**Background**

Air navigation services must check the signals of instrument landing systems (ILS) and VOR beacons regularly. Manned flights for this are dear and close the runway. The services want a folding quadcopter with a measuring receiver and antenna, which two technicians bring by car and fly themselves.

We are a small builder of measuring aircraft and assemble by hand at the bench. Our tooling money covers only a few small tools.

**Goals**

- Measure at 108 to 118 MHz and 329 to 335 MHz, with the antenna at least 250 mm above all motors, boards and other antennas.
- Fly for 0.6 hours at a mean draw of 800 W.
- Carry 2.7 kg of payload, measuring equipment included, within a take-off mass of 9 kg.
- Give 44 N of peak lift at each rotor, for gusts.
- Stay in the air when one battery fails.
- See obstacles ahead, behind, above, below and on both sides.

**Constraints**

- Volume: 50 aircraft a year.
- Cost: at most 12,000 euros for parts and labour, and 30,000 euros for all tooling.
- Transport: folded, with the measuring antenna taken off and the receiver left on, it fits a case of 650 x 600 x 550 mm inside.
- Field work: unfolding and changing batteries need no tools.
- Ground: at least 100 mm of clearance under the equipment. It survives a landing at three times its weight on one side.
- Weather: light rain.
- Supply: 44.76 V nominal, to suit the services' chargers.

---

I start with the loads. At 9 kg each rotor hovers on 9 x 9.81 / 4 = 22 N, and the 44 N peak is twice that. A landing at three times the weight puts 265 N on one leg.

**Large propellers in a small case**

Endurance sets the propeller. Two 267 Wh packs give 534 / 800 = 0.67 h. Hover power falls as diameter grows: 450 mm propellers in place of 533 mm would draw about 800 x 533 / 450 = 950 W and last 0.56 h. So I take 533 mm. Front and rear propellers on one side turn 597 mm apart, which leaves over 60 mm between blade tips.

Open, the propellers sweep about 1,250 mm across, so arms and blades must both fold. Arms that all fold at one level would collide. I lean the rear hinges 20°, and the rear motors rise about 100 mm as they swing forward, so that the front arms fold in beneath them. The blades turn on their pivots and lie back beside the arms.

Motors on top of the arms would put the blades over anything else mounted there. I hang them underneath. The arm tips then carry the radio antennas in front and the satellite antennas behind, with open sky above, and the blades still clear the ground by about 180 mm.

Each motor is rolled 5° about its arm, in the sense that helps its own reaction torque. In hover the sideways force of a front rotor gives 22 x sin 5° x 0.46 = 0.9 N m of yaw, on top of the propeller's 0.7 N m.

**A hinge without play**

Peak lift puts 44 x 0.32 = 14 N m on a front hinge. A cross pin or snap latch is simple, but 0.05 mm of play at 20 mm from the hinge becomes 0.8 mm at the motor. Instead, the root's tongue and the arm's knuckle together form one cone, and a hand-turned sleeve on an M30 x 3 thread squeezes them together all round. Three turns free it. A sprung ball clicks into twelve grooves so that it can't creep loose. Roots and knuckles are turned and milled from 7075; the sleeve is turned from glass-filled nylon.

The hinge has two short pins with 10 mm free between them, and the arm's wires pass through there. Disc springs brake the fold, so a folded arm stays put.

The arm is a 25 x 23 carbon tube. Where it leaves the knuckle's spigot it sees 44 x 238 / 435 = 24 MPa. Notches in its ends, over a pin and a rib, set the 5° roll while the glue cures.

**Plates carry the flight loads, nylon carries the rest**

A load-bearing moulded shell would need large tools. I use two laser-cut 6061 plates, 2 mm thick and 28 mm apart, with the arm roots and leg mounts screwed between them. Bending at a front root is 44 x 0.375 = 16.5 N m, which the plates take as a pair of 550 N forces. Two dowels aim each root.

The covers, the battery bays and the receiver's box are then free of arm loads. Moulds for them would swallow the tooling budget, so they are laser-sintered PA12, which also allows closed ducts and undercuts. The money goes to blades and rubber feet, which get moulds, and to three small investment castings in A356: leg mounts, tip housings and tube sockets.

**Motor and propeller**

I drive each propeller directly; a gearbox adds mass and wear. Hovering at 9.2 kg takes an estimated 0.69 N m, against 0.8 rated. Torque grows with thrust, so 44 N needs about 0.69 x 44 / 22.6 = 1.34 N m. The motor gives 1.45 N m at 20 A, which is also the limit of its controller and fuse.

Two 696 bearings carry the shaft, and the lower one takes the lift. The shaft is 420 stainless at 48 HRC, because forward flight bends it at every turn. The controller sits on a thermal pad above the motor, and its heat leaves through metal into the propeller's wash.

**Batteries behind, receiver in front**

The receiver hangs ahead of the rotors' centre, so I set the packs behind it as a counterweight. Two packs side by side feed through separate ideal diodes, and one can fail without dragging the other down, provided that the switch which lets braking current back into it opens. They slide in on off-centre rails that refuse an upturned pack, and one latch holds both. The bays are open to rain, so their floors are closed, even over the deck's screw heads.

The receiver slides 9 mm aft onto four hangers under rubber dampers, which closes its supply and data contacts. Two screws hold it, and its antenna cable unscrews. If the dampers tear, two shoulder screws catch the cradle.

**Antenna and legs**

A full half-wave dipole at 108 MHz would be 1.39 m long, wider than the aircraft. I accept a 240 mm dipole with loading coils. Its mast is glass-epoxy, because carbon conducts. One screw frees it, and a blind-mate coaxial pair parts as it lifts.

The struts splay 25° and are 22 x 20 carbon tube. A 265 N landing gives 265 x 87.5 / 331 = 70 MPa of bending where the tube leaves its upper plug. Each leg comes off with one winged nut.

**Wiring, assembly and service**

The power board stands in the nose and carries the battery sockets. Each arm's loom has two AWG18 supply wires, three command wires and the antenna's coax. I build and wire every arm on the bench, then pin it to its root on the belly plate. The deck, hull, core with its boards and cameras, payload bracket and covers follow. Legs, receiver, mast, propellers and packs go on last. The hinge pins are threaded inside, so a screw draws them out when an arm is changed.

**Check against the brief**

- Bands: to be tested. The tuners' coils need trimming on a first board, and the short dipole needs calibration.
- Antenna height: met, 301 mm above the top of the satellite antenna.
- Endurance: to be tested. The sum gives 0.67 h to empty packs; a 10% reserve leaves 534 x 0.9 / 800 = 0.60 h. That reserve sets the packs: each must hold 800 x 0.6 / 0.9 / 2 = 267 Wh, and 263 Wh would leave 0.59 h.
- Take-off mass: met as equipped, at an estimated 8.1 kg, which is above my 7.7 kg budget.
- Payload: missed. Receiver and antenna take about 1.2 kg, and the 9 kg limit leaves 0.9 kg more, so 2.1 kg in all. The full 2.7 kg means taking off at 8.1 + 1.5 = 9.6 kg, with shorter flights: will the buyer allow that, or settle for 2.1 kg?
- Peak lift: to be tested; the torque suffices on paper.
- One battery failing: to be tested. Hover then draws 18 A from one pack.
- Obstacles: to be tested. Stereo cameras face six ways, but their views past antenna, receiver and legs must be checked.
- Case: met, at about 560 x 520 x 485 mm over the folded blades.
- Tools: met; sleeves, latch and packs are worked by hand. The mast's one screw takes a key.
- Ground clearance: met, 121 mm under the lowest screw heads.
- Hard landing: to be tested, above all the bonded nylon tees.
- Rain: to be tested. There are foam gaskets, water-repellent cloth behind the fuselage's vents and varnished boards, but no rating.
- Supply: met, 44.76 V.
- Cost: not costed. Sintered covers, flat plates and bought tubes serve it. Before release I must price parts and labour at 50 aircraft a year against 12,000 euros each, and the moulds and casting tools against 30,000 euros.

One weak spot remains, and I won't release the model that follows until it is mended. No switch senses an unlocked arm, so the crew must check the sleeves. Each hinge needs a switch that opens well before the sleeve frees the tongue, and the motors must not start until all four are closed; this adds wires at each root. I still have to work out where the switch sits, at what travel it opens and how its wires reach the flight board. The crew must still feel that each sleeve is tight, because wear shifts the place where it seats. 
There is no stop button on board: the motors are stopped over the radio link. On the ground the flight board stops them by itself once the link has been gone for 1 s, and each controller stops its motor after 0.25 s without a command from the flight board. Both settings are to be tried with the propellers off before release.

design.py (build123d, millimetres) builds the pieces and their assembly, and ends with product, the parts list, where each made piece names the folder of its shop programs. Its other words: bodies: what moves as one, the first standing still; joins: how the copies of a body hold; joints: a tree, each at 0 in the pose drawn; stops: copies that meet at the end of a range; followers: pushed along until they touch; order: each copy with the way it comes from, and how far; show: about six seconds of the product at work; limbs: a latch, tab or flap that bends as part of its piece; yearly: how many are made in a year; spec: the ratings, loads, sizes and flows of such a product; drives: what moves each axis; tools: tool points with their payload; balances: it walks, flies, swims or balances; harnesses: wires and cables with their ends, holds and runs, cut to length; tolerances: datums, sizes and fits that matter, by piece. Part 1 of 4:

FILE: design.py
"""Folding quadcopter that measures ILS and VOR signals. The nose points to -y, the aircraft's left is +x."""
import math
from functools import cache

from build123d import *


# ---------------------------------------------------------------- general
WALL, SHEET, BOARD, PLAY = 2, 2, 1.6, 0.3
CLEAR = {2: 2.4, 2.2: 2.5, 2.5: 2.9, 2.9: 3.4, 3: 3.4}  # clearance hole for each screw
PILOT = {2.2: 1.75, 2.9: 2.3}  # pilot hole for each thread-forming screw
CLINCH_HOLE, INSERT_LENGTH, WASHER = 4.2, 6, 0.5
GASKET, SEAM, MESH = 1, 0.7, 0.3  # foam squeezed into each seam of the fuselage; water-repellent cloth behind each vent
KEY, KEY_HOLE, KEY_IN, NOTCH = (2, 4), 1.98, 2.5, (2.05, 4)  # a pin or rib in a notch clocks each end of a bonded tube

# ---------------------------------------------------------------- skeleton
ARM_Z, MOTOR_ROLL = 269, 5
FRONT_FOLD, REAR_FOLD, REAR_LEAN = 107, 112, 20
FRONT_HINGE, FRONT_SWEEP, FRONT_REACH = (86, -134), -30, 320
REAR_HINGE, REAR_SWEEP, REAR_REACH = (84, 123), 36, 285
ARM_NAMES = ("front left", "front right", "rear left", "rear right")
SPIN = (-1, 1, 1, -1)  # 1: anticlockwise from above
HUB_ANGLE = (178, 95, 62, 67)
BLADE_SWING = ((-22, 22), (5, -6), (-3, 4), (0, 0))
SKID_X, LEG_Y, SPLAY = 191, -2, 25

# ---------------------------------------------------------------- fuselage
KEEL, ROOF, NOSE, TAIL, FLANK, NOSE_SEAM, BODY_CORNER = 248, 407, -138, 116, 66, -102, 10
BODY_PLAN = [(34, NOSE), (FLANK, NOSE_SEAM), (FLANK, 95), (46, TAIL)]
BODY_ROWS = [(KEEL, 4), (253, 0), (396, 0), (403, 4), (ROOF, 14)]  # height, step inward
BROW = [(-145, 399), (-95, 405.5), (-30, 407.5)]
NOSE_ARCH = [(65.1, KEEL), (65.1, 396), (60.3, 403), (55.3, 404.5)]  # the section at the nose seam
ROOT_W, ROOT_H, ROOT_CORNER = 30, 28, 4
BELLY, DECK = ARM_Z - ROOT_H / 2, ARM_Z + ROOT_H / 2  # inner faces of the two frame plates
BAY_Z, TRAY, BULKHEAD, SPINE = (287.6, 378), 380, -47, 18
HEAD_POCKET = (6.4, 1.8)  # over the deck's screws; blind, so that rain in the pack bays stays off the deck
BAY_PLAN = [(SPINE / 2, 130), (SPINE / 2, BULKHEAD), (52, BULKHEAD), (67, -75), (80, -75), (80, 130)]
NOSE_ROOM = [(FLANK - 4, -110), (FLANK - 4, NOSE_SEAM), (FLANK - WALL, -96), (FLANK - WALL, -74), (51, BULKHEAD - 2.5)]
TRAY_FRONT, SHELF_Z = -74, (366, 369)
SHELF_PLAN = [(31, -132), (61, -100), (65, -97), (65, -92)]
SPINE_WAY = (54, 74)  # cable way from belly to roof
DECK_WAY = [(12, -114), (29, -88), (43, -80), (43, -61), (33, -53), (33, 19)]  # for the looms, and to lift the flight board out
DECK_WINDOW = ((16, 46), (38, 62))
BELLY_WINDOW = ((-18, 18), (-40, 20))
CORE_SCREWS = [(58, -84), (-58, -84), (0, 27), (0, 86)]
END_BLOCK, END_SCREW_X, END_THREAD, FACE_SCREW_X, FACE_SCREW_Z = (46, 10), 9, 8, 17, 271
TAIL_PLAY, HULL_PLAY = 1, 0.6  # the hull bears on the nose block only
HULL_SEAMS = (-42, 74)
COWL, COWL_Z = [(-50, 42), (-42, 42), (-35, 37), (-28, 35), (-17, 34.4)], (-16.4, 17.4)  # place along the arm, and width
COWL_SCREWS, COWL_SEAT, COWL_THREAD = [(-21.5, 0), (-27, 8), (-27, -8)], 1.8, 6  # a rear cowl has only the first
NOSE_SCREWS = [(40, -123, 321), (62.5, NOSE_SEAM, 375)]  # where the cover meets the core
TOP_SCREWS, BAR_SCREW = [(56, 80)], 31
HARD_POINTS, HARD_POST = [(50, -84), (35, -111)], 9
GRILLE_X, GRILLE_PITCH, GRILLE_SLOT, GRILLE_ROWS, GRILLE_LENGTH, ROOF_GROOVES = 7, 8, 3, (-73, -28), 38, (-60, 78)
ROOF_MESH, OUTLET_MESH = (57, 44), (58, 18)
AIR_OUTLET = ((5, 26), (-127, -115))
SKY_WINDOW = [(22, 409), (38, 402.2), (50, 402.2), (66, 409)]
PORT_FLAP = ((39, 52), (-38, 10))
PAYLOAD_WAY, PAYLOAD_WAY_D = (0, -108), 14

# ---------------------------------------------------------------- cameras and electronics
LENS_D, RANGER_D, RANGER_PITCH = 11, 9, 12
BAR_DEPTH, BAR_HEIGHT, BAR_END, BAR_Z = 8, 16, 7, 390
SIDE_BASE, SIDE_Y, REAR_BASE, UPRIGHT_BASE, UP_Y, DOWN_Y = 117, -8, 68, 88, 44, 48
LENS_OUT, EAR_X, EAR_OUT, UPRIGHT_LENS = 2.5, 22, 4, 4.5
UP_FACE = 395.5
NOSE_BASE, NOSE_LENS_Z, NOSE_BAR_Y, NOSE_LENS_Y, RANGER_X = 98, 380, (-109, -101), -129, 19
PILOT_X, PILOT_Z, PILOT_D, PILOT_BODY, PILOT_Y = -9, 378, 17, 18, (-131, -119)
NOSE_BAR_SCREWS, PILOT_SCREWS = [(32, -105), (-32, -105)], [(PILOT_X - 5, -125), (PILOT_X + 5, -125)]
BAR_SOCKET, UPRIGHT_SOCKET, NOSE_SOCKET, PILOT_SOCKET = (0, BAR_DEPTH, 0), (12, BAR_HEIGHT / 2, -4), (22, NOSE_BAR_Y[1], 385), (PILOT_X, -124, PILOT_Z + PILOT_BODY / 2)
BEACON_Y, LOW_BEACON_Y, BEACON_D, BEACON_BODY, BEACON_Z = 11, 84, 12, (17, 6), 404
PORT_AT, PORT_BODY, PORT_TOP, PORT_PLUG = (46.5, -58), (8, 14), 403, (16, 9.5)
USB_C = (2.6, 8.4, 6.5)  # receptacle of the expansion port
BUTTON_AT, BUTTON_D, BUTTON_BODY = (-PORT_AT[0], PORT_AT[1]), 8, (10, 9)  # flush in the roof
POWER_BOARD, POWER_Y, POWER_HOLES = (94, 80), -54, (42, 28)
FLIGHT_BOARD, FLIGHT_Y, FLIGHT_HOLES, FLIGHT_DAMPER = (62, 88), -12, (26, 39), (7, 7)
RADIO, RADIO_Y, RADIO_EARS, RADIO_SOCKET, RADIO_JACK = (33, 27, 5), -80, [(19.5, -69), (-19.5, -69)], (0, -84), (11, -70)
VISION_BOARD, VISION_Y, VISION_Z, VISION_HOLES = (80, 70), -37, 385, (36, 31)
CHIP, CHIP_PAD, SINK, SINK_BASE = (15, 1.5), 1.5, (38, 36, 8), 2.5
SINK_FINS = [(1.5, 1.2), (4.5, 1.2), (7.5, 1.2), (12.7, 5.6), (18.4, 1.2)]  # place and thickness; the thick one takes the screws
SINK_SCREW, FAN, FAN_SCREW = 13.4, (30, 6), 12

# ---------------------------------------------------------------- packs
PACK, PACK_X, PACK_CHAMFER, RAIL = (63, 162.7, 89.8), 41, 6, (4, 3)
PACK_Z = sum(BAY_Z) / 2
RAIL_X, RAIL_FLARE, BAY_LEAD, PACK_LEAD = -5, (10, 12), (5, 1.2), 1.5  # off centre, so that the rails refuse an upturned pack at the mouth
PACK_RIBS, PACK_RIB_PITCH, PACK_RIB_Y = 14, 5.4, (16, 76)
CELLS, CELL, LID_DEPTH = 12, (4.3, 140, 78), 8
CELL_REAR = PACK[1] - WALL - LID_DEPTH - 0.1
CELL_FRONT = CELL_REAR - CELL[1]
FACE_PAD, EDGE_PAD, EDGE_PAD_X, PAD = (72, 130), (16, 130), 17.5, 5.5  # foam round the cells, squeezed to 3.9
SOCKET_X, SOCKET, BLADE_PITCH, BLADE_HOLE, CONTACT = 34, (12, 44), 6, 2.2, (6, 8, 1)
GUIDE, GUIDE_Z, SOCKET_FLOAT = (3.5, 11), 18, 1
LATCH, LATCH_STOP_R, LATCH_PIN = (58, 7.5, 16), 5.6, 2.4
CATCH, CATCH_Z, CATCH_NOSE, CATCH_PRESS = (13, 2), (8.3, 38), (5, 6.7, 2.5), 5.5  # sprung tongue that bars the shut latch

# ---------------------------------------------------------------- arm hinge: x along the arm, y toward the fold, z along the pins
PIN_Y, PIN_D, EAR_R, SHOULDER, BACK = 7, 6, 8, 12, -9.5
FORK_GAP, FORK_H, FORK_BACK, FORK_START = 20, 30, -17, -15
ROOT_END, ROOT_BORE, ROOT_SCREW_X, ROOT_SCREW_Y, ROOT_THREAD = -66, 18, (-61, -49), 9, 6.8
ROOT_DOWEL_X, DOWEL, DOWEL_HOLE = (-63, -46), (3, 6), 2.98  # pressed into the belly plate
DOWEL_SLIP, DOWEL_SLOT = 3.02, (3.05, 5)  # a reamed hole places the root on its outer dowel; a slot across its end aims it on the inner one
TONGUE_END, TONGUE_D, TAPER = 21, 33.5, 0.25
LOOM_GAP, BUSH_D, BUSH_FLANGE = 10, 8, 13
HINGE_SPRING = (12.5, 6.2, 0.8)  # as fitted: 600 N on each bush, which brakes the fold with about 1.2 N m
LOCK_THREAD, LOCK_PITCH, LOCK_SPAN = 30, 3, (26, 44)  # M30x3
LOCK_TURNS, LOCK_OFF = 3, 7.5  # turns that free the tongue, and that run the sleeve off its thread
KNUCKLE_HEAD, KNUCKLE_END, KNUCKLE_BORES = 36, 82, (14, 19)
SLEEVE_D, SLEEVE_SPAN, SLEEVE_BAND, FLUTES, FLUTE_D = 39, (14.5, 53), 22, 12, 8  # tight on the cone 2.5 short of the fork, which takes up play and wear
SLEEVE_THREAD = (24.5, 43)
DETENT_X, DETENT, DETENT_TOP, DETENT_BALL, RATCHET_R, RATCHET_D = 17, (5, 6), 15.7, 3.5, 14.8, 4  # a sprung ball clicks into twelve grooves in the sleeve
TUBE_D, TUBE_BORE, GLUE, LOOM_D, GROMMET = 25, 23, 0.2, 4.6, 6

# ---------------------------------------------------------------- arm tip: origin where the tube's axis meets the motor's
SEAT, TIP_FLOOR, TIP_X, TIP_W, TIP_CORNER, TIP_SEAM = -31, -28.5, (-24, 34), 34, 8, 21
CLAMP_D, CLAMP_UNDER, CLAMP_START, CLAMP_END, TUBE_END, TUBE_GROMMET_X = 31, 28.5, -37, -0.2, -2, -20
CLAMP_X, CLAMP_LUG, CLAMP_THREAD, CLAMP_HOLE = (-30, -10), (6.4, 6), 7.5, 3.2
CLAMP_SCREWS = [(x, y) for x in CLAMP_X for y in (17.5, -17.5)]
TOE = ((-5, 8), 2.5)
POST = [(0, 0, 34, 34, 8), (13, 4, 34, 33, 8), (23, 8, 33, 28, 7), (81, 11, 29, 22, 6), (83, 13, 27, 18, 5)]
LINK_ANTENNA, LINK_X = (8, (24, 80)), 20
CAP_X, CAP_Z, CAP_D, NECK = 17, (27, 65), (46, 42), [(0, 0, 34, 34, 8), (8, 1, 34, 34, 8), (17, 2, 32, 30, 13), (25, 2, 32, 30, 14)]
RTK_ANTENNA = (32, 30)
LAMP_LENS, LAMP_Z, LAMP_BOARD, LAMP_X = (16, 32), -10, (18, 35), 28.5
ESC, ESC_Z, ESC_HOLES, LEAD_X = (42, 28), -25, [(18, 0), (-18, -11)], 25.2

# ---------------------------------------------------------------- motor and propeller
MOTOR_D, BASE_UNDER, SPIGOT_D, SPIGOT_TOP, MOTOR_CIRCLE = 68, -36, 23, -26.5, 30
SUPPLY_RELIEF = (6, 1.5)  # notch in the spigot and gap in its pad, under the solder joints of the controller's supply wires
VENTS, VENT = 12, [(21.5, -4.3), (30.5, -6.6), (30.5, 6.6), (21.5, 4.3)]
STATOR_D, STATOR_BORE, STATOR_Z, SLOTS, POLES, AIR_GAP = 60, 38, (-50, -41), 24, 28, 0.4
TOOTH, COIL, COIL_R = 2.6, (5.2, 13), (21.3, 28.3)
BEARING, BEARING_SEAT, BEARING_Z, BEARING_SPLIT = (6, 15, 5), 14.99, (-38, -53), 8.9  # 696 in an N7 seat
BEARING_CORNER = 0.2  # radius at the mouth of the 696's bore, and in the shaft's shoulder under it
BASE_GROOVE, BASE_GROOVE_TOP = (21, 34), -42
FLUX_D, FLUX_BORE, FLUX_Z = 67, 64, (-53, -37)
BELL_FLOOR, BELL_FACE, BELL_PILOT, SHAFT_PRESS, SHAFT_TOP = -54.5, -59.5, 14, 8, -32.5
END_WASHER = (9, 3.2, 0.8)  # ISO 7093 M3
BELL_VENTS, BELL_VENT = 6, [(16, -5), (25.5, -10), (25.5, 10), (16, 5)]
PIVOT, HUB_PLATE, HUB_RIB, HUB_SCREW_Y, STRAP = 17, 6.5, (17.6, 30), 11, 1.5
HUB_PLAN = [(10, -15), (26, -7), (26, 7), (10, 15)]
EYE_R, EYE_THICK, BLADE_STOP = 8, 4.5, 90.8
GATE_FLAT = 0.8  # sinks the gate's vestige inside the eye's circle, clear of the hub's rib
SHOULDER_SCREW, SHOULDER_THREAD, SHOULDER_SEAT = (5, 8), 5, 0.8  # hub and strap carry the blade's 860 N on the shoulder, not on the thread
PIVOT_POSITION = 0.04  # zone of the pivot holes in hub and strap, so that both close shoulders go in
HUB_UNDER = BELL_FACE - HUB_PLATE
BLADE_Z = HUB_UNDER - WASHER - EYE_THICK / 2
STRAP_Z = HUB_UNDER + SHOULDER_SEAT - SHOULDER_SCREW[1]
BLADE_SPRING = BLADE_Z - EYE_THICK / 2 - STRAP_Z - STRAP  # fitted height of the wave washer, halfway between free and solid
AEROFOIL_STEPS, CAMBER = 8, 0.04
BLADE_EDGE = 1.3  # blunt enough for the melt to fill
BLADE = [  # from the pivot: leading edge, trailing edge, pitch angle, thickness, rise, bluntness
    (16, 7.7, -7.7, 0, 4.8, 0, 1), (26, 11, -19, 9, 4.6, 0, 0.6), (38, 14, -32, 17, 4.6, 0, 0.2), (54, 16, -38, 20, 4.5, 0, 0),
    (80, 16, -35, 19, 4.2, 0.5, 0), (115, 14, -28, 16, 3.8, 1.5, 0), (150, 12, -23, 13.5, 3.3, 2.5, 0), (185, 10, -19, 11.5, 2.8, 4, 0),
    (215, 8, -16, 10, 2.4, 5, 0), (235, 5, -15, 9, 2.1, 6, 0), (249.5, -6, -15, 9, 1.7, 6.5, 0)]

# ---------------------------------------------------------------- legs: heights run up the strut from the skid's axis
STRUT_D, STRUT_SPAN, SKID_D, SKID_LENGTH, FOOT = 22, (12, 237), 20, 326, (26, 20, 4)
TEE_D, TEE_HEIGHT, TEE_SLEEVE = 27, 45, (25, 42)
LEG_THREAD, LEG_PITCH, LEG_TURNS, LEG_BORE, LEG_SPIGOT = 27, 1.5, 9, 18, 25  # M27x1.5
SOCKET_SPAN, BARREL_SPAN, BARREL_D, LEG_PIN, LEG_PIN_HOLE = (241, 280), (258, 293), 32, 263, 3.98
LEG_LOCK_SPAN, WINGS = (229, 254), (46, 7, 10)
MOUNT_X, MOUNT_W, MOUNT_NOTCH, MOUNT_FLANGE, MOUNT_FACE, MOUNT_THREAD = 48, 34, 58.5, (52, 2.3), FLANK + PLAY, 9
MOUNT_SCREWS, FLANGE_SCREWS = [(53, y) for y in (11, 0, -11)], [(y, z) for y in (22, -22) for z in (260, 278)]

# ---------------------------------------------------------------- receiver
BOX_TOP, BOX_SEAM, BOX_FLOOR, BOX_HATCH_Y = 216, 143, 123, -134
BOX_FACETS = [  # two (y, z) points for a facet that runs across, three corners for a pair of side facets
    [(-286, 204), (-187, BOX_TOP)], [(-286, 204), (-300, BOX_SEAM)], [(-300, BOX_SEAM), (-298, BOX_FLOOR)], [(-45, BOX_TOP), (-8, 197)],
    [(-8, 197), (3, 170)], [(3, 170), (-10, 149)], [(-10, 149), (-84, BOX_FLOOR)],
    [(46, -286, 204), (70, -300, BOX_SEAM), (75, -188, BOX_SEAM)], [(46, -286, 204), (43, -187, BOX_TOP), (51, -187, 203)],
    [(75, -188, BOX_SEAM), (51, -187, 203), (75, 0, BOX_SEAM)], [(75, -188, BOX_SEAM), (72, -188, BOX_FLOOR), (75, 0, BOX_SEAM)],
    [(70, -300, BOX_SEAM), (75, -188, BOX_SEAM), (72, -188, BOX_FLOOR)]]
TRAY_SIDE = [(-310, 110), (-90, 110), (-90, 127), (-222, 127), (-222, BOX_SEAM - 1), (-310, BOX_SEAM - 1)]
HATCH_SIDE, HATCH_TOP, HATCH_LEAN, TRAY_REAR = [(-178, 127), (-90, 127), (-90, 209), (-178, 209)], (51.5, 201), 22, (45, -97)
RIM_Z, RIM_FRONT_X, RIM_FRONT_Y, RIM_SIDE_X, RIM_SIDE_Y = 133, (-51, -17, 17, 51), -298.6, 73, (-171, -97)
RECEIVER_BOARD, RECEIVER_Y, RECEIVER_Z, RECEIVER_HOLES = (88, 104), -206, 166, (38, 47)
SHIELD, SHIELD_SHEET, SHIELD_RELIEF, SHIELD_AT = (40, 60, 7), 0.5, 3, (-14, 0)
DAMPERS, DAMPER = [(14, -148), (26, -58)], (12, 14)
CRADLE_Y, CRADLE_W, CRADLE_TOP, CRADLE_LEG, CRADLE_BEND, CRADLE_R, CRADLE_SCREW = -58, 22, 57, 95, 75, 3, 72
CRADLE_PLAN, CRADLE_TIP = [(21, -158, 6), (21, CRADLE_Y - 15), (25, CRADLE_Y - CRADLE_W / 2)], 3
HANGER, HANGER_HEAD, KEYHOLE = (5, WALL + 0.1), (9, 1.5), 9  # the receiver slides aft onto four hangers
SHOE, SHOE_TOP = (16, 8), 8  # contacts that close as it slides home
SAFETY, SAFETY_SCREW, SAFETY_HOLE = [(0, -127), (0, CRADLE_Y)], (4, 18, 3), 7  # catch the cradle if the dampers tear
COLLAR_Y, COLLAR_D, BRACKET_SCREWS = -143, 54, [(26, -77)]
BRACKET_UNDER = BOX_TOP + SHEET + DAMPER[1]
BRACKET_PLAN = [(16, -171), (36, -150), (36, -48)]
BRACKET_FRONT = [(35, BRACKET_UNDER + 1), (35, 238), (24, 256), (23, 276)]
BRACKET_RIB = [(NOSE - 1, 235), (NOSE - 1, 275), (NOSE - 6, 275), (-166, 235)]
COAX_ENTRY, ANTENNA_JACK = (-60, -79, 197), (-22, 43)
SMA, SMA_LEGS = (6.35, 9.5), (2.54, 2.54)  # upright SMA jack, 1/4-36 UNS

# ---------------------------------------------------------------- bridge and mast
BRIDGE_BASE, BRIDGE_PLAN = (407.5, 411.5), [(32, -139), (72, -98), (72, -70)]
BRIDGE_FRONT, BRIDGE_ARCH = [(72, 409), (77, 470)], [(60, 400), (60, 440), (44, 458)]
BRIDGE_SIDE, BRIDGE_EYE = [(-88, 409), (-70, 409), (-40, 470), (-68, 470)], [(-72, 432), (-54, 461), (-64, 461)]
PUCK, PUCK_Y, PUCK_Z = (46, 14), -32, 470
BRIDGE_POD = ((-72, -42), (-67, -43), 11)
PORT_HOOD = ((-42, -14), (-129, -115), 434)
GUSSET = (4, 17)
MAST_Y, MAST_D, MAST_SPAN, MAST_SOCKET_D = -100, 16, (480, 779), 22
COUPLING_D, COUPLING_Z, COUPLING_SCREW_Z, COUPLING_BORE, BAND_Z = 20, (442, 467, 506), 455, 9, (510, 542)
MAST_JACK_D, MAST_JACK_Z, MAST_PLUG_Z = 9.5, (431, 440, 448), (442.5, 448, 464)  # BMA blind-mate pair inside the coupling
CROSSBAR, CROSSBAR_Z, CROSSBAR_TEE = (250, 20, 25), 778, [(10, 762), (22, 769), (28, 778.5)]
BALUN, ELEMENT_D, ELEMENT_WALL, ELEMENT_X = (36, 14, 16), 6, 0.5, (12, 120)
FERRITE_AT, FERRITE = (-FLANK - 8, -87, 352), (16, 30)

# ---------------------------------------------------------------- features
ADD, CUT, KEEP = Mode.ADD, Mode.SUBTRACT, Mode.INTERSECT
UP, DOWN, AFT, AHEAD, OUT, IN = (0, 0, 1), (0, 0, -1), (0, 1, 0), (0, -1, 0), (1, 0, 0), (-1, 0, 0)
SIDES = (1, -1)


def polar(radius, angle):
    return radius * math.cos(math.radians(angle)), radius * math.sin(math.radians(angle))


def paired(points):
    """Each point and its mirror image across x = 0."""
    return [(side * p[0], *p[1:]) for p in points for side in SIDES]


def whole(half):
    """A symmetric outline from its half at positive x."""
    return [*half, *[(-p[0], *p[1:]) for p in reversed(half)]]


def inset(points, by):
    """An anticlockwise polygon with every side moved inward."""
    out = []
    for a, b, c in zip(points[-1:] + points, points, points[1:] + points[:1]):
        m, n = (Vector(p[1] - q[1], q[0] - p[0]).normalized() for p, q in ((a, b), (b, c)))
        shift = (m + n) * (by / (1 + m.dot(n)))
        out.append((b[0] + shift.X, b[1] + shift.Y))
    return out


def outline(points, r=0):
    """A sketch of a polygon; a third number on a point is that corner's own radius."""
    turning = sum(a[0] * b[1] - b[0] * a[1] for a, b in zip(points, [*points[1:], points[0]]))
    with BuildSketch() as sketch:
        Polygon(*[p[:2] for p in points][::1 if turning > 0 else -1], align=None)
        for p in points:
            if radius := p[2] if len(p) > 2 else r:
                fillet(sketch.vertices().sort_by_distance((*p[:2], 0))[0], radius)
    return sketch.sketch


def prism(points, span, along="z", r=0, mode=ADD):
    """Extrudes an outline: (x, y) points along z, (y, z) along x, (x, z) along y."""
    plane, way = {"x": (Plane.YZ, OUT), "y": (Plane.XZ, AFT), "z": (Plane.XY, UP)}[along]
    extrude(Pos(Vector(way) * min(span)) * (plane * outline(points, r)), max(span) - min(span), dir=way, mode=mode)


def corners(u, v):
    return [(u[0], v[0]), (u[1], v[0]), (u[1], v[1]), (u[0], v[1])]


def block(x, y, z, r=0, along="z", mode=ADD):
    """Extrudes a rectangle between three spans; r rounds the edges that run along one axis."""
    u, v, span = {"x": (y, z, x), "y": (x, z, y), "z": (x, y, z)}[along]
    prism(corners(u, v), span, along, r, mode)


def about(width, middle=0):
    return middle - width / 2, middle + width / 2


def boss(at, way, d, length, mode=ADD):
    """Extrudes a circle from each point along a way."""
    points = at if isinstance(at, list) else [at]
    with Locations(*[Plane(p, z_dir=way) for p in points]):
        Cylinder(d / 2, length, align=(Align.CENTER, Align.CENTER, Align.MIN), mode=mode)


def hole(at, way, d, depth):
    boss(at, way, d, depth, CUT)


def blind_m3(at, way, depth):
    hole(at, way, 3, depth)
    hole(at, way, 2.5, depth + 0.8)


def turned(profile, at=(0, 0, 0), way=UP, mode=ADD):
    """Revolves a profile of (diameter, height) points."""
    face = Plane(at, z_dir=way).location * (Plane.XZ * outline([(p[0] / 2, *p[1:]) for p in profile]))
    revolve(face, Axis(at, way), mode=mode)


def ring(outer, inner, span, mode=ADD):
    turned(corners((inner, outer), span), mode=mode)


def notch(d, end, inward, angle=0):
    """A clocking notch in the end of a tube that stands along z."""
    with Locations(Rot(0, 0, angle) * Pos(d / 2, 0, end + inward * NOTCH[1] / 2)):
        Box(4, *NOTCH, mode=CUT)


def column(rows, wall=0, mode=ADD):
    """Lofts rounded rectangles: rows of (z, x0, x1, width, corner radius)."""
    loft([Pos(0, 0, z) * outline(corners((x0 + wall, x1 - wall), about(w - 2 * wall)), max(r - wall, 0.6)) for z, x0, x1, w, r in rows], ruled=True, mode=mode)


# ---------------------------------------------------------------- skins
@cache
def fuselage(wall=0):
    """The whole body from belly to roof; with a wall, the room inside it."""
    with BuildPart() as skin:
        lifts = [wall, wall / 2, 0, -wall * 0.7, -wall]
        loft([Pos(0, 0, z + lift) * outline(inset(whole(BODY_PLAN), step + wall), BODY_CORNER - (step + wall) / 2) for (z, step), lift in zip(BODY_ROWS, lifts)], ruled=True)
        prism([(y, z - wall) for y, z in BROW] + [(BROW[-1][0], ROOF + 20), (BROW[0][0], ROOF + 20)], about(200), "x", mode=CUT)
    return skin.part


@cache
def receiver(wall=0):
    """The faceted receiver box; with a wall, the room inside it."""
    middle = Vector(0, BOX_HATCH_Y, BOX_SEAM + 20)
    with BuildPart() as skin:
        block(about(200), about(400, BOX_HATCH_Y), (BOX_FLOOR + wall, BOX_TOP - wall))
        for facet in BOX_FACETS:
            for side in SIDES if len(facet) == 3 else (1,):
                a, b, c = [Vector(side * x, y, z) for x, y, z in facet] if len(facet) == 3 else [Vector(0, *facet[0]), Vector(0, *facet[1]), Vector(1, *facet[0])]
                normal = (b - a).cross(c - a).normalized()
                normal *= math.copysign(1, normal.dot(a - middle))
                split(bisect_by=Plane(a - normal * wall, z_dir=normal), keep=Keep.BOTTOM)
    return skin.part


@cache
def cowl():
    """The blend from the fuselage round an arm's root."""
    with BuildPart() as skin:
        loft([Plane.YZ.offset(x) * outline(corners(about(width), COWL_Z), 4) for x, width in COWL], ruled=True)
    return skin.part


def under_brow(y):
    """The place of a cloth on the underside of the roof."""
    (y0, z0), (y1, z1) = BROW[:2] if y < BROW[1][0] else BROW[1:] if y < BROW[2][0] else ((0, ROOF), (1, ROOF))
    slope = (z1 - z0) / (y1 - y0)
    return Pos(0, y, z0 + (y - y0) * slope - WALL) * Rot(math.degrees(math.atan(slope)), 0, 0) * Pos(0, 0, -MESH)


def aerofoil(row, hand):
    """Upper and lower curve of a blade section, each from the leading to the trailing edge."""
    x, lead, trail, pitch, thick, lift, blunt = row
    chord, curves = lead - trail, []
    for side in SIDES:
        points = []
        for k in range(-1, AEROFOIL_STEPS + 2):
            f = (1 - math.cos(math.pi * min(max(k + 0.3, 0) / (AEROFOIL_STEPS + 0.6), 1))) / 2
            wing = 2.5 * f ** 0.5 * (1 - f) ** 0.85
            oval = (4 * f * (1 - f)) ** 0.5
            y = lead - f * chord
            middle = lift + y * math.tan(math.radians(pitch)) + (1 - blunt) * CAMBER * chord * 4 * f * (1 - f)
            depth = BLADE_EDGE + (thick - BLADE_EDGE) * (blunt * oval + (1 - blunt) * wing) if 0 <= k <= AEROFOIL_STEPS else 0
            points.append((x, hand * y, middle + side * depth / 2))
        curves.append(Edge.make_bezier(*points))
    return curves


def four(spread, middle=(0, 0)):
    return [(middle[0] + i * spread[0], middle[1] + j * spread[1]) for j in SIDES for i in SIDES]


def level(points, z):
    return [(x, y, z) for x, y in points]


def spot(frame, *point):
    return tuple(round(v, 3) for v in (frame * Pos(*point)).position)


def way_of(frame, way):
    return tuple(round(v, 6) for v in (frame * Pos(*way)).position - frame.position)


def facing(point, way):
    """The place of a screw, washer or pin whose own z points along way."""
    return Plane(point, z_dir=way).location


# ---------------------------------------------------------------- frames
REACH = (FRONT_REACH, FRONT_REACH, REAR_REACH, REAR_REACH)
FOLD = (FRONT_FOLD, FRONT_FOLD, REAR_FOLD, REAR_FOLD)
HEADING = (FRONT_SWEEP, 180 - FRONT_SWEEP, REAR_SWEEP, 180 - REAR_SWEEP)
ARM = [Pos(x, y, ARM_Z) * Rot(0, 0, a) for (x, y), a in zip(paired([FRONT_HINGE, REAR_HINGE]), HEADING)]
HINGE_ROLL = (0, 180, 180 - REAR_LEAN, REAR_LEAN)  # the rear arms rise over the front ones
HINGE = [arm * Rot(roll, 0, 0) for arm, roll in zip(ARM, HINGE_ROLL)]
TIP = [arm * Pos(reach, 0, 0) * Rot(spin * MOTOR_ROLL, 0, 0) for arm, reach, spin in zip(ARM, REACH, SPIN)]
ROTOR = [tip * Rot(0, 0, a - heading) for tip, a, heading in zip(TIP, HUB_ANGLE, HEADING)]
EYE = [rotor * Rot(0, 0, 180 * k) * Pos(PIVOT, 0, 0) for rotor in ROTOR for k in (0, 1)]
BLADES = [eye * Pos(0, 0, BLADE_Z) * Rot(0, 0, BLADE_SWING[k // 2][k % 2]) for k, eye in enumerate(EYE)]
FLANKS = [Pos(0, LEG_Y, 0) * Rot(0, 0, a) for a in (0, 180)]
STRUT = Pos(SKID_X, 0, FOOT[0] / 2) * Rot(0, -SPLAY, 0)
LEG = [flank * STRUT for flank in FLANKS]
PACKS = [Pos(side * PACK_X, BULKHEAD, PACK_Z) * Rot(0, 90 - 90 * side, 0) for side in SIDES]
ENDS = [Pos(0, NOSE + WALL, BELLY), Pos(0, TAIL - WALL - TAIL_PLAY, BELLY) * Rot(0, 0, 180)]
BAR_FACE = FLANK - WALL - LENS_OUT - 0.5
BARS = [Pos(BAR_FACE, SIDE_Y, BAR_Z) * Rot(0, 0, 90), Pos(-BAR_FACE, SIDE_Y, BAR_Z) * Rot(0, 0, -90), Pos(0, TAIL - FLANK + BAR_FACE, BAR_Z) * Rot(0, 0, 180)]
UPRIGHTS = [Pos(0, UP_Y, UP_FACE), Pos(0, DOWN_Y, BELLY) * Rot(0, 180, 0)]
BEACONS = [Pos(0, BEACON_Y, BEACON_Z), Pos(0, LOW_BEACON_Y, BELLY) * Rot(0, 180, 0)]
POWER = Pos(0, POWER_Y, PACK_Z) * Rot(90, 0, 0)
FLIGHT = Pos(0, FLIGHT_Y, BELLY + FLIGHT_DAMPER[1])
VISION = Pos(0, VISION_Y, VISION_Z)
COOLER = VISION * Pos(0, 0, BOARD + CHIP[1] + CHIP_PAD)
TUNER = Pos(0, RECEIVER_Y, RECEIVER_Z)
LAMP = Plane((LAMP_X, 0, TIP_FLOOR + LAMP_BOARD[1] / 2), x_dir=AFT, z_dir=OUT).location
ALONG = Rot(0, 90, 0)  # lays a turned piece along x
CRADLE_LEGS = [Pos(0, CRADLE_Y, BOX_TOP - CRADLE_R) * Rot(0, 0, a) * Pos(CRADLE_TOP, 0, 0) * Rot(0, CRADLE_BEND, 0) * Pos(CRADLE_SCREW, 0, CRADLE_R) for a in (0, 180)]

ROOT_SCREWS = [spot(arm, x, side * ROOT_SCREW_Y, 0)[:2] for arm in ARM for x in ROOT_SCREW_X for side in SIDES]
END_SCREWS = [spot(end, side * END_SCREW_X, END_BLOCK[1] / 2, 0)[:2] for end in ENDS for side in SIDES]
TAIL_SCREWS = [spot(ENDS[1], side * FACE_SCREW_X, END_BLOCK[1] / 2, 0)[:2] for side in SIDES]
ROOT_DOWELS = [spot(arm, x, 0, 0)[:2] for arm in ARM for x in ROOT_DOWEL_X]
FRONT_COWL_SCREWS, REAR_COWL_SCREWS = ([spot(arm, *at, 0)[:2] for arm in arms for at in COWL_SCREWS[:count]] for arms, count in ((ARM[:2], 3), (ARM[2:], 1)))
LEG_SCREWS = [spot(flank, x, y, 0)[:2] for flank in FLANKS for x, y in MOUNT_SCREWS]
BAR_EARS = [spot(bar, side * EAR_X, BAR_DEPTH + EAR_OUT, 0) for bar in BARS for side in SIDES]
UP_EARS, DOWN_EARS = ([spot(bar, side * EAR_X, BAR_HEIGHT / 2 + EAR_OUT, 0)[:2] for side in SIDES] for bar in UPRIGHTS)
BAR_SCREWS = [spot(bar, side * BAR_SCREW, BAR_DEPTH / 2, 0)[:2] for bar in BARS[:2] for side in SIDES]
TRAY_SCREWS = [((x, RIM_FRONT_Y, RIM_Z), AHEAD) for x in RIM_FRONT_X] + [(p, DOWN) for p in paired([(*TRAY_REAR, BOX_FLOOR + 0.4)])]
HATCHES = [Pos(0, BOX_HATCH_Y, 0) * Rot(0, 0, a) * Pos(0, -BOX_HATCH_Y, 0) for a in (0, 180)]
HATCH_SCREWS = [(spot(hatch, *point), way_of(hatch, way)) for hatch in HATCHES
                for point, way in [*[((RIM_SIDE_X, y, RIM_Z), OUT) for y in RIM_SIDE_Y], ((HATCH_TOP[0], BOX_HATCH_Y, HATCH_TOP[1]), way_of(Rot(0, -HATCH_LEAN, 0), OUT))]]


# ---------------------------------------------------------------- centre frame
def plate_outline():
    return outline(inset(whole(BODY_PLAN), WALL + 1), BODY_CORNER - 1)


def make_belly_plate():
    with BuildPart() as plate:
        extrude(plate_outline(), SHEET)
        for side in SIDES:
            block((side * MOUNT_NOTCH, side * 80), about(MOUNT_FLANGE[0] + 2, LEG_Y), (0, SHEET), 2, mode=CUT)
        block(*BELLY_WINDOW, (0, SHEET), 6, mode=CUT)
        hole(level(ROOT_SCREWS + END_SCREWS + LEG_SCREWS + TAIL_SCREWS, 0), UP, CLEAR[3], SHEET)
        hole(level(ROOT_DOWELS, 0), UP, DOWEL_HOLE, SHEET)
        hole(level(paired(BRACKET_SCREWS), 0), UP, CLINCH_HOLE, SHEET)
        hole(level(four(FLIGHT_HOLES, (0, FLIGHT_Y)), 0), UP, 3, SHEET)
        hole(level(DOWN_EARS + RADIO_EARS, 0), UP, 2, SHEET)
        hole(paired([(UPRIGHT_BASE / 2, DOWN_Y, 0)]) + [(0, LOW_BEACON_Y, 0)], UP, BEACON_D + 0.5, SHEET)
        block(about(RANGER_PITCH + RANGER_D + 2), about(RANGER_D + 2, DOWN_Y), (0, SHEET), 4, mode=CUT)
        hole((*PAYLOAD_WAY, 0), UP, PAYLOAD_WAY_D, SHEET)
    return plate.part


def make_deck_plate():
    with BuildPart() as plate:
        extrude(plate_outline(), SHEET)
        prism(whole(DECK_WAY), (0, SHEET), r=4, mode=CUT)
        for side in SIDES:
            block([side * x for x in DECK_WINDOW[0]], DECK_WINDOW[1], (0, SHEET), 6, mode=CUT)
        hole(level(four(FLIGHT_HOLES, (0, FLIGHT_Y))[:2], 0), UP, 7, SHEET)  # for the driver
        block(about(SPINE), SPINE_WAY, (0, SHEET), 4, mode=CUT)  # wider than the core's way, so that the leads lie on nylon
        hole(level(ROOT_SCREWS + END_SCREWS + LEG_SCREWS, 0), UP, CLEAR[3], SHEET)
        hole(level(CORE_SCREWS, 0), UP, CLINCH_HOLE, SHEET)
    return plate.part


def make_end_block():
    with BuildPart() as end:
        block(about(END_BLOCK[0]), (0, END_BLOCK[1]), (0, ROOT_H))
        for z, way in ((0, UP), (ROOT_H, DOWN)):
            blind_m3(paired([(END_SCREW_X, END_BLOCK[1] / 2, z)]), way, END_THREAD)
        blind_m3(paired([(FACE_SCREW_X, END_BLOCK[1] / 2, 0)]), UP, END_THREAD)
        hole(paired([(FACE_SCREW_X, 0, FACE_SCREW_Z - BELLY)]), AFT, 3, END_BLOCK[1])
    return end.part


# ---------------------------------------------------------------- covers
def make_hull():
    with BuildPart() as hull:
        add(fuselage())
        with Locations(*ARM):
            add(cowl())
        block(about(200), about(400), (KEEL, DECK), mode=KEEP)
        with BuildPart(mode=CUT):
            add(fuselage(WALL))
            hole(level(paired(BRACKET_SCREWS) + TAIL_SCREWS, KEEL), UP, 9, BELLY - SHEET - KEEL)
            for flank in FLANKS:
                hole([spot(flank, MOUNT_NOTCH + 0.5, y, z) for y, z in FLANGE_SCREWS], way_of(flank, OUT), 6, 10)
        with Locations(*[arm * Pos(ROOT_END / 2, 0, 5) for arm in ARM]):
            Box(-ROOT_END, ROOT_W + 2 * HULL_PLAY, ROOT_H + 10 + 2 * PLAY, mode=CUT)
        for side, flank in zip(SIDES, FLANKS):
            block((side * MOUNT_NOTCH, side * 80), about(MOUNT_W + 2 * HULL_PLAY, LEG_Y), (KEEL, DECK), mode=CUT)
            hole([spot(flank, FLANK, y, z) for y, z in FLANGE_SCREWS], way_of(flank, IN), PILOT[2.2], 8)
            for y in HULL_SEAMS:
                block(about(1, side * FLANK), about(0.8, y), (KEEL, DECK), mode=CUT)
        for y, way in ((NOSE + WALL, 1), (TAIL - WALL, -1)):
            prism([(y - way, DECK), (y + way, DECK), (y + way, DECK - 6)], about(END_BLOCK[0] + 2), "x", mode=CUT)  # leads the end block in
        hole(paired([(FACE_SCREW_X, NOSE, FACE_SCREW_Z)]), AFT, CLEAR[3], WALL)
        for x, y in TAIL_SCREWS:
            block(about(CLEAR[3], x), about(CLEAR[3] + 1.6, y), (KEEL, BELLY), 1.6, mode=CUT)
        hole(level(paired(BRACKET_SCREWS), KEEL), UP, CLEAR[3], 6)
        hole(paired([(UPRIGHT_BASE / 2, DOWN_Y, KEEL)]) + [(0, LOW_BEACON_Y, KEEL)], UP, BEACON_D + 0.6, WALL)
        hole(paired([(RANGER_PITCH / 2, DOWN_Y, KEEL)]), UP, RANGER_D, WALL)
        hole((*PAYLOAD_WAY, KEEL), UP, PAYLOAD_WAY_D, WALL)
    return hull.part


def cowl_seats(screws):
    boss(level(screws, DECK), UP, 6, COWL_SEAT)
    hole(level(screws, DECK), UP, CLEAR[2.5], COWL_SEAT)
    hole(level(screws, DECK + COWL_SEAT), UP, 4.8, WALL)


def make_core():
    """Battery bays, spine, bulkhead and the tray under the roof, in one."""
    deck_top, mouth = DECK + SHEET, TAIL - BAY_LEAD[0]
    with BuildPart() as core:
        add(fuselage())
        with Locations(*ARM[2:]):
            add(cowl())
        block(about(200), (NOSE_SEAM + SEAM, 200), (DECK + SEAM, TRAY), mode=KEEP)
        cowl_seats(REAR_COWL_SCREWS)
        prism(inset(whole(BODY_PLAN), WALL), (DECK, deck_top), r=BODY_CORNER - 1, mode=CUT)
        prism(whole(NOSE_ROOM), (DECK, BAY_Z[1]), mode=CUT)
        prism(whole([*NOSE_ROOM[:3], (FLANK - WALL, TRAY_FRONT)]), (BAY_Z[1], TRAY), mode=CUT)
        for side in SIDES:
            prism([(side * x, y) for x, y in BAY_PLAN], BAY_Z, mode=CUT)
            for z, inward in zip(BAY_Z, SIDES):  # a flared mouth and a pointed rail, below and above
                prism([(mouth, z), (TAIL, z), (TAIL, z - inward * BAY_LEAD[1])], (side * SPINE / 2, side * FLANK), "x", mode=CUT)
                prism([(side * (PACK_X + RAIL_X) + x, y) for x, y in whole([(RAIL[0] / 2, BULKHEAD), (RAIL[0] / 2, mouth - 7), (1, mouth - 1)])], (z, z + inward * RAIL[1]))
            block(about(SOCKET[0] + 1, side * SOCKET_X), (POWER_Y, BULKHEAD), about(SOCKET[1] + 1, PACK_Z), mode=CUT)
        # hollow spine with its cable way and driver holes
        block(about(SPINE - 2 * WALL), (POWER_Y, TAIL - 10), (BAY_Z[0] + 1, BAY_Z[1]), mode=CUT)
        block(about(SPINE - 2 * WALL), SPINE_WAY, (DECK, TRAY), 4, mode=CUT)
        hole(level(CORE_SCREWS[2:], TRAY), DOWN, 9, WALL)
        for x, y in CORE_SCREWS[:2]:
            block(about(14, x), about(12, y), (deck_top, BAY_Z[0] + 1))
        hole(level(CORE_SCREWS, deck_top), UP, CLEAR[3], 4)
        hole(level(ROOT_SCREWS + END_SCREWS + LEG_SCREWS, deck_top), UP, *HEAD_POCKET)
        # camera shelf and the posts for the nose
        prism(whole(SHELF_PLAN), SHELF_Z)
        hole(level(NOSE_BAR_SCREWS + PILOT_SCREWS, SHELF_Z[0]), UP, CLEAR[2], 3)
        for x, y, z in paired(NOSE_SCREWS[:1]):
            prism([(x, y + 10), (math.copysign(FLANK - 6, x), NOSE_SEAM), (math.copysign(FLANK - 1, x), -96), (math.copysign(FLANK - 1, x), -92), (x, -100)], about(4, z))
            boss((x, y, z), AFT, 7, 23)
        boss([(x, y + SEAM, z) for x, y, z in paired(NOSE_SCREWS[1:])], AFT, 8, 10)
        boss(paired(NOSE_SCREWS[1:]), AFT, 4.4, SEAM)  # limits the gasket's squeeze
        # posts that take the mast's load through the roof
        for x, y in paired(HARD_POINTS[:1]):
            side = math.copysign(1, x)
            prism([(x - side * HARD_POST / 2, TRAY), (x - side * HARD_POST / 2, TRAY - 8), (side * (FLANK - 1), TRAY - 40), (side * (FLANK - 1), TRAY)], about(HARD_POST + 5, y), "y")
            boss((x, y, TRAY - 1), UP, HARD_POST - 0.4, BRIDGE_BASE[0] - TRAY + 1)
            hole((x, y, BRIDGE_BASE[0]), DOWN, 4, INSERT_LENGTH + 1.5)
        hole(level(CORE_SCREWS[:2], TRAY), DOWN, 6.4, 40)  # for the driver
        hole(paired(NOSE_SCREWS), AFT, PILOT[2.2], 8)
        # seats of the boards and cameras
        power_screws = [spot(POWER, x, y, 0) for x, y in four(POWER_HOLES)]
        boss(power_screws, AFT, 6, 5)
        hole(power_screws, AFT, PILOT[2.2], 5.8)
        for points, top in ((four(VISION_HOLES, (0, VISION_Y)), VISION_Z), ([p[:2] for p in BAR_EARS], BAR_Z - WALL), (UP_EARS, UP_FACE - WALL), (paired(TOP_SCREWS), BAR_Z + BAR_HEIGHT / 2)):
            boss(level(points, TRAY), UP, 6, top - TRAY)
            hole(level(points, top), DOWN, PILOT[2.2], 5.8)
        boss((0, BEACON_Y, TRAY), UP, 10, BEACON_Z - BEACON_BODY[1] - TRAY)
        boss((*BUTTON_AT, TRAY), UP, BUTTON_BODY[0], PORT_TOP - BUTTON_BODY[1] - TRAY)
        # latch pivot and its stop pin
        hole((0, TAIL, PACK_Z), AHEAD, 5, INSERT_LENGTH + 1.5)
        boss((0, TAIL, PACK_Z + LATCH_STOP_R), AFT, LATCH_PIN, 2.5)
        # the catch springs out behind the shut latch, and is pressed in to open it
        tip, root = (PACK_Z + z for z in CATCH_Z)
        block(about(CATCH[0] + 1.6), (TAIL - 6.5, TAIL), (tip - 0.8, root), mode=CUT)
        block(about(CATCH[0]), (TAIL - 0.2 - CATCH[1], TAIL - 0.2), (tip, root))
        prism([(TAIL - 1, tip), (TAIL + CATCH_NOSE[2], tip), (TAIL + CATCH_NOSE[2] - 0.7, tip + CATCH_NOSE[1]), (TAIL - 1, tip + CATCH_NOSE[1])], (-CATCH[0] / 2, CATCH_NOSE[0] - CATCH[0] / 2), "x")
    return core.part


def make_nose_cover():
    lenses = paired([(NOSE_BASE / 2, NOSE_LENS_Y - 2, NOSE_LENS_Z)])
    with BuildPart() as nose:
        add(fuselage())
        for lens in lenses:
            turned([(0, 0), (LENS_D + 5, 0, 1.5), (LENS_D + 11, 24), (0, 24)], lens, AFT)
        turned([(0, 0), (PILOT_D + 12, 0, 1), (PILOT_D + 16, 5), (0, 5)], (PILOT_X, NOSE - 4, PILOT_Z), AFT)
        block(about(RANGER_D + 6, RANGER_X), (NOSE - 3, NOSE + 1), about(RANGER_PITCH + RANGER_D + 6, NOSE_LENS_Z), 7, "y")
        for x, y, z in paired(NOSE_SCREWS):
            turned([(0, 0), (8, 0, 1), (10, 9), (0, 9)], (x, y - 9, z), AFT)
        block(about(200), (-200, NOSE_SEAM), (DECK + SEAM, ROOF), mode=KEEP)
        with BuildPart(mode=CUT):
            add(fuselage(WALL))
            hole(paired(NOSE_SCREWS), AHEAD, 8, 20)
            hole(level(paired(HARD_POINTS[1:]), BRIDGE_BASE[0]), DOWN, HARD_POST, 10)
        boss(level(paired(HARD_POINTS[1:]), BRIDGE_BASE[0]), DOWN, HARD_POST, 6)
        hole(level(paired(HARD_POINTS[1:]), BRIDGE_BASE[0]), DOWN, 4, INSERT_LENGTH + 1.5)
        hole(lenses, AFT, LENS_D + 2 * PLAY, 26)
        turned([(0, 0), (PILOT_D + 7, 0), (PILOT_D + 2 * PLAY, 2.5), (PILOT_D + 2 * PLAY, 8), (0, 8)], (PILOT_X, NOSE - 4, PILOT_Z), AFT, CUT)
        hole([(RANGER_X, NOSE - 3, z) for z in about(RANGER_PITCH, NOSE_LENS_Z)], AFT, RANGER_D + 2 * PLAY, 6)
        hole(paired(NOSE_SCREWS), AHEAD, CLEAR[2.2], 4)
        hole([(x, y - 4, z) for x, y, z in paired(NOSE_SCREWS)], AHEAD, 5, 20)
        for side in SIDES:
            block([side * x for x in AIR_OUTLET[0]], AIR_OUTLET[1], (ROOF - 10, ROOF), 2, mode=CUT)
    return nose.part


def make_cowl(arm):
    """The lid of a front root's blend; it goes on after the nose cover."""
    with BuildPart() as lid:
        add(arm * cowl())
        block(about(200), about(400), (DECK + SEAM, ROOF), mode=KEEP)
        prism(inset(whole(BODY_PLAN), -PLAY), (DECK, ROOF), r=BODY_CORNER, mode=CUT)
        cowl_seats([spot(arm, *at, 0)[:2] for at in COWL_SCREWS])
    return lid.part


def make_left_cowl():
    return make_cowl(ARM[0])


def make_right_cowl():
    return make_cowl(ARM[1])

def make_top_cover():
    seat, screws = BAR_Z + BAR_HEIGHT / 2, paired(TOP_SCREWS) + BAR_SCREWS
    slots = [(k - GRILLE_X // 2) * GRILLE_PITCH for k in range(GRILLE_X)]
    with BuildPart() as cover:
        add(fuselage())
        block(about(200), (NOSE_SEAM + SEAM, 200), (TRAY + SEAM, ROOF), mode=KEEP)
        with Locations(*[(x, sum(ROOF_GROOVES) / 2, ROOF) for x in slots]):
            Box(GRILLE_SLOT, ROOF_GROOVES[1] - ROOF_GROOVES[0], 1.6, mode=CUT)
        for side in SIDES:
            block([side * x for x in PORT_FLAP[0]], PORT_FLAP[1], (ROOF - 1.5, ROOF + 1), 3)
        turned([(0, -1), (BEACON_D + 14, -1), (BEACON_D + 6, 1.5), (0, 1.5)], (0, BEACON_Y, ROOF))
        block(about(RANGER_PITCH + RANGER_D + 6), about(RANGER_D + 8, UP_Y), (ROOF - 1, ROOF + 0.5), 5)
        for bar, base in zip(BARS, (SIDE_BASE, SIDE_BASE, REAR_BASE)):
            boss([spot(bar, x, -LENS_OUT, 0) for x in about(base)], way_of(bar, AHEAD), LENS_D + 3.5, WALL + 1.3)  # bezels
        with BuildPart(mode=CUT):
            add(fuselage(WALL))
            hole(level(screws, seat), UP, 7.5, 10)
            for side in SIDES:
                prism([(y + math.copysign(2, y - UP_Y), z - 2) for y, z in SKY_WINDOW], about(LENS_D + 5, side * UPRIGHT_BASE / 2), "x", mode=CUT)
            # collars, bedded in silicone on what looks through the roof
            block(about(RANGER_PITCH + RANGER_D + 3), about(RANGER_D + 3, UP_Y), (UP_FACE + UPRIGHT_LENS + GLUE, ROOF), 5, mode=CUT)
            block(about(PORT_BODY[0] + 3, PORT_AT[0]), about(PORT_BODY[1] + 3, PORT_AT[1]), (PORT_TOP + GLUE, ROOF), 3, mode=CUT)
            hole((*BUTTON_AT, PORT_TOP + GLUE), UP, BUTTON_BODY[0] + 2, 5)
            hole((0, BEACON_Y, BEACON_Z + GLUE), UP, BEACON_BODY[0], 5)
            block(about(ROOF_MESH[0] + 1), about(ROOF_MESH[1] + 1, GRILLE_ROWS[1]), (seat, ROOF - WALL))
        hole(level(paired(HARD_POINTS[:1]), BRIDGE_BASE[0]), DOWN, HARD_POST + 0.2, 10)
        hole(level(screws, seat), UP, CLEAR[2.2], WALL)
        hole(level(screws, seat + WALL), UP, 4.8, 10)
        for side in SIDES:
            prism(SKY_WINDOW, about(LENS_D + 1, side * UPRIGHT_BASE / 2), "x", mode=CUT)
        hole(paired([(UPRIGHT_BASE / 2, UP_Y, UP_FACE)]), UP, LENS_D - 1, 12)
        hole(paired([(RANGER_PITCH / 2, UP_Y, UP_FACE)]), UP, RANGER_D - 1, 13)
        hole((0, BEACON_Y, BEACON_Z), UP, BEACON_D + 2 * PLAY, 6)
        for bar, base in zip(BARS, (SIDE_BASE, SIDE_BASE, REAR_BASE)):
            for pitch, d in ((base, LENS_D), (RANGER_PITCH, RANGER_D)):
                hole([spot(bar, x, 0, 0) for x in about(pitch)], way_of(bar, AHEAD), d, 8)
        with Locations(*[(x, y, ROOF) for x in slots for y in GRILLE_ROWS]):
            Box(GRILLE_SLOT, GRILLE_LENGTH, 10, mode=CUT)
        block(about(PORT_BODY[0], PORT_AT[0]), about(PORT_BODY[1], PORT_AT[1]), (PORT_TOP, ROOF), 2, mode=CUT)
        hole((*BUTTON_AT, PORT_TOP), UP, BUTTON_D + 2 * PLAY, 6)
    return cover.part


def rim_gasket(width):
    prism(inset(whole(BODY_PLAN), 0.1), (0, GASKET), r=BODY_CORNER)
    prism(inset(whole(BODY_PLAN), width), (0, GASKET), r=BODY_CORNER - 1, mode=CUT)


def make_hull_gasket():
    with BuildPart() as gasket:
        rim_gasket(2.9)
    return gasket.part


def make_roof_gasket():
    with BuildPart() as gasket:
        rim_gasket(4)
        block(about(200), (NOSE, NOSE_SEAM + SEAM), (0, GASKET), mode=CUT)
    return gasket.part


def make_nose_gasket():
    screws = [(x, z, 0) for x, _, z in paired(NOSE_SCREWS[1:])]
    with BuildPart() as gasket:
        prism(whole(NOSE_ARCH), (0, GASKET))
        prism(inset(whole(NOSE_ARCH), 3), (0, GASKET), mode=CUT)
        block(about(200), (KEEL, DECK + GASKET), (0, GASKET), mode=CUT)
        boss(screws, UP, 8, GASKET)
        hole(screws, UP, 4.5, GASKET)
    return gasket.part


def make_roof_mesh():
    return make_slab(*ROOF_MESH, MESH, 2)


def make_outlet_mesh():
    return make_slab(*OUTLET_MESH, MESH, 2)


# ---------------------------------------------------------------- packs
def pack_section(wall=0):
    x, z, c = PACK[0] / 2, PACK[2] / 2, PACK_CHAMFER
    return inset([(-x, -z), (x - c, -z), (x, c - z), (x, z - c), (x - c, z), (-x, z)], wall)


def groove_mouth(wall=0):
    return [(RAIL_X + x, y) for x, y in whole([(RAIL_FLARE[0] / 2 + wall, 0), (RAIL[0] / 2 + wall, RAIL_FLARE[1])])]


def make_pack_case():
    end, face, top = PACK[1] - WALL, PACK[0] / 2, PACK[2] / 2
    with BuildPart() as case:
        prism(pack_section(), (0, end), "y", 2)
        with BuildPart(mode=CUT):
            prism(pack_section(WALL), (WALL, end), "y", 1)
            for side in SIDES:
                behind_groove = (side * (top - RAIL[1] - 1.5), side * top)
                block(about(RAIL[0] + 3.5, RAIL_X), (0, end), behind_groove, mode=CUT)
                prism(groove_mouth(WALL), behind_groove, mode=CUT)
                block(about(40), (0, CELL_FRONT - 7.1), about(WALL, side * 30), mode=CUT)  # stops the stack
            prism([(face - 8, 0), (face, 0), (face, 8)], about(PACK[2]), mode=CUT)
        prism([(face - 5, 0), (face, 0), (face, 5)], about(PACK[2]), mode=CUT)
        prism([(PACK_LEAD - face, 0), (-face, 0), (-face, 2 * PACK_LEAD)], about(PACK[2]), mode=CUT)
        for side in SIDES:
            prism([(0, side * (top - PACK_LEAD)), (0, side * top), (2 * PACK_LEAD, side * top)], about(PACK[0]), "x", mode=CUT)
            prism(groove_mouth(), (side * (top - RAIL[1]), side * top), mode=CUT)
            block(about(RAIL[0] + 0.5, RAIL_X), (0, end), (side * (top - RAIL[1]), side * top), mode=CUT)
        with Locations(*[(face, sum(PACK_RIB_Y) / 2, (k - (PACK_RIBS - 1) / 2) * PACK_RIB_PITCH) for k in range(PACK_RIBS)]):
            Box(WALL, PACK_RIB_Y[1] - PACK_RIB_Y[0], PACK_RIB_PITCH / 2, mode=CUT)  # cooling ribs
        hole([(face, 10.5, z) for z in (-12, -4, 4, 12)], IN, 2.5, 1)
        block((face - 0.6, face), about(5, 10.5), about(8, 23), 2, "x", CUT)
        block(about(SOCKET[0] + 2 * SOCKET_FLOAT, SOCKET_X - PACK_X), (0, WALL), about(SOCKET[1] + 2 * SOCKET_FLOAT), mode=CUT)
    return case.part


def make_pack_lid():
    """Shuts the ends of the rail grooves, so that the pack doesn't go in backward."""
    end = PACK[1] - WALL
    with BuildPart() as lid:
        prism(pack_section(WALL + 0.15), (end - 5, end), "y", 1)
        prism(pack_section(2 * WALL), (end - 5, end), "y", 1, CUT)
        block(about(RAIL[0] + 5, RAIL_X), (end - 5, end), about(PACK[2]), mode=CUT)
        prism(pack_section(), (end, PACK[1]), "y", 2)
        block((0, 25), (end - LID_DEPTH, end), about(54), 5, "y")
        block(about(WALL, -18), (end - LID_DEPTH, end), about(54))
        block((2, 23), (end - LID_DEPTH + 1.5, end), about(50), 3, "y", CUT)  # finger pocket, undercut behind a lip
        block((2, 17), (end, PACK[1]), about(50), 3, "y", CUT)
    return lid.part


def make_cell_stack():
    x, width = SOCKET_X - PACK_X, CELLS * CELL[0]
    with BuildPart() as stack:
        with Locations((0, CELL_REAR - CELL[1] / 2, 0)), GridLocations(CELL[0], 1, CELLS, 1):
            Box(CELL[0] - 0.4, CELL[1], CELL[2])
        block(about(width - 1), (CELL_FRONT - 2, CELL_REAR), about(CELL[2] - 4))  # frame
        block(about(width - 6), (CELL_FRONT - 7, CELL_FRONT - 2), about(CELL[2] - 8))  # protection board
        block(about(SOCKET[0], x), (0.2, CELL_FRONT - 7), about(SOCKET[1]))
        for k in range(-2, 3):
            prism([(y, k * BLADE_PITCH + z) for z, y in whole([(CONTACT[2] / 2 + 0.8, 0), (CONTACT[2] / 2, 1.2), (CONTACT[2] / 2, CONTACT[1] + PLAY)])], about(CONTACT[0] + 1, x), "x", mode=CUT)
        for z in about(2 * GUIDE_Z):
            turned([(0, 0), (GUIDE[0] + 2.2, 0), (GUIDE[0] + 0.2, 1.2), (GUIDE[0] + 0.2, GUIDE[1] + 0.5), (0, GUIDE[1] + 0.5)], (x, 0, z), AFT, CUT)
    return stack.part


def make_pack_socket():
    """Two pointed pins centre the pack's floating receptacle before the bevelled blades meet it."""
    reach = CONTACT[1] - 0.5
    with BuildPart() as socket:
        block(about(SOCKET[0]), (POWER_Y - BULKHEAD, -0.2), about(SOCKET[1]), 1, "y")
        for k in range(-2, 3):
            prism([(y, k * BLADE_PITCH + z) for z, y in whole([(CONTACT[2] / 2, -0.5), (CONTACT[2] / 2, reach - 1), (0.15, reach)])], about(CONTACT[0]), "x")
        for z in about(2 * GUIDE_Z):
            turned([(0, -0.5), (GUIDE[0], -0.5), (GUIDE[0], GUIDE[1] - 2), (1, GUIDE[1]), (0, GUIDE[1])], (0, 0, z), AFT)
    return socket.part


def make_face_pad():
    return make_slab(*FACE_PAD, PAD, 3)


def make_edge_pad():
    return make_slab(*EDGE_PAD, PAD, 3)


def make_latch():
    with BuildPart() as latch:
        block(about(LATCH[0]), about(LATCH[2]), (0, LATCH[1]), 7)
        chamfer(latch.edges().group_by(Axis.Z)[0], 0.8)  # rides up on a pack that stands proud, and pushes it home
        for side in SIDES:
            prism([(side * 7, LATCH[1]), (side * 9, 14), (side * 24, 14), (side * 27, LATCH[1])], about(4), "y")
        hole((0, 0, 0), UP, SHOULDER_SCREW[0] + PLAY, LATCH[1])
        with BuildSketch():
            SlotArc(Edge.make_circle(LATCH_STOP_R, start_angle=180, end_angle=270), LATCH_PIN + 0.2)
        extrude(amount=3, mode=CUT)
        edge, depth = LATCH[2] / 2, CATCH_NOSE[2] + 0.1  # the catch clicks into this ramp when the latch is open
        prism([(edge, 0), (edge, depth), (CATCH[0] / 2 - CATCH_NOSE[0] - PLAY, depth), (2 - edge, 0)], (PLAY - CATCH_Z[0], -CATCH_Z[0] - CATCH_NOSE[1] - PLAY), "x", mode=CUT)
    return latch.part


# ---------------------------------------------------------------- arm hinge
def shank_section(twist, width=ROOT_W, height=ROOT_H):
    turn = Rot(0, 0, twist)
    return [spot(turn, y, z, 0)[:2] for y, z in corners(about(width), about(height))]
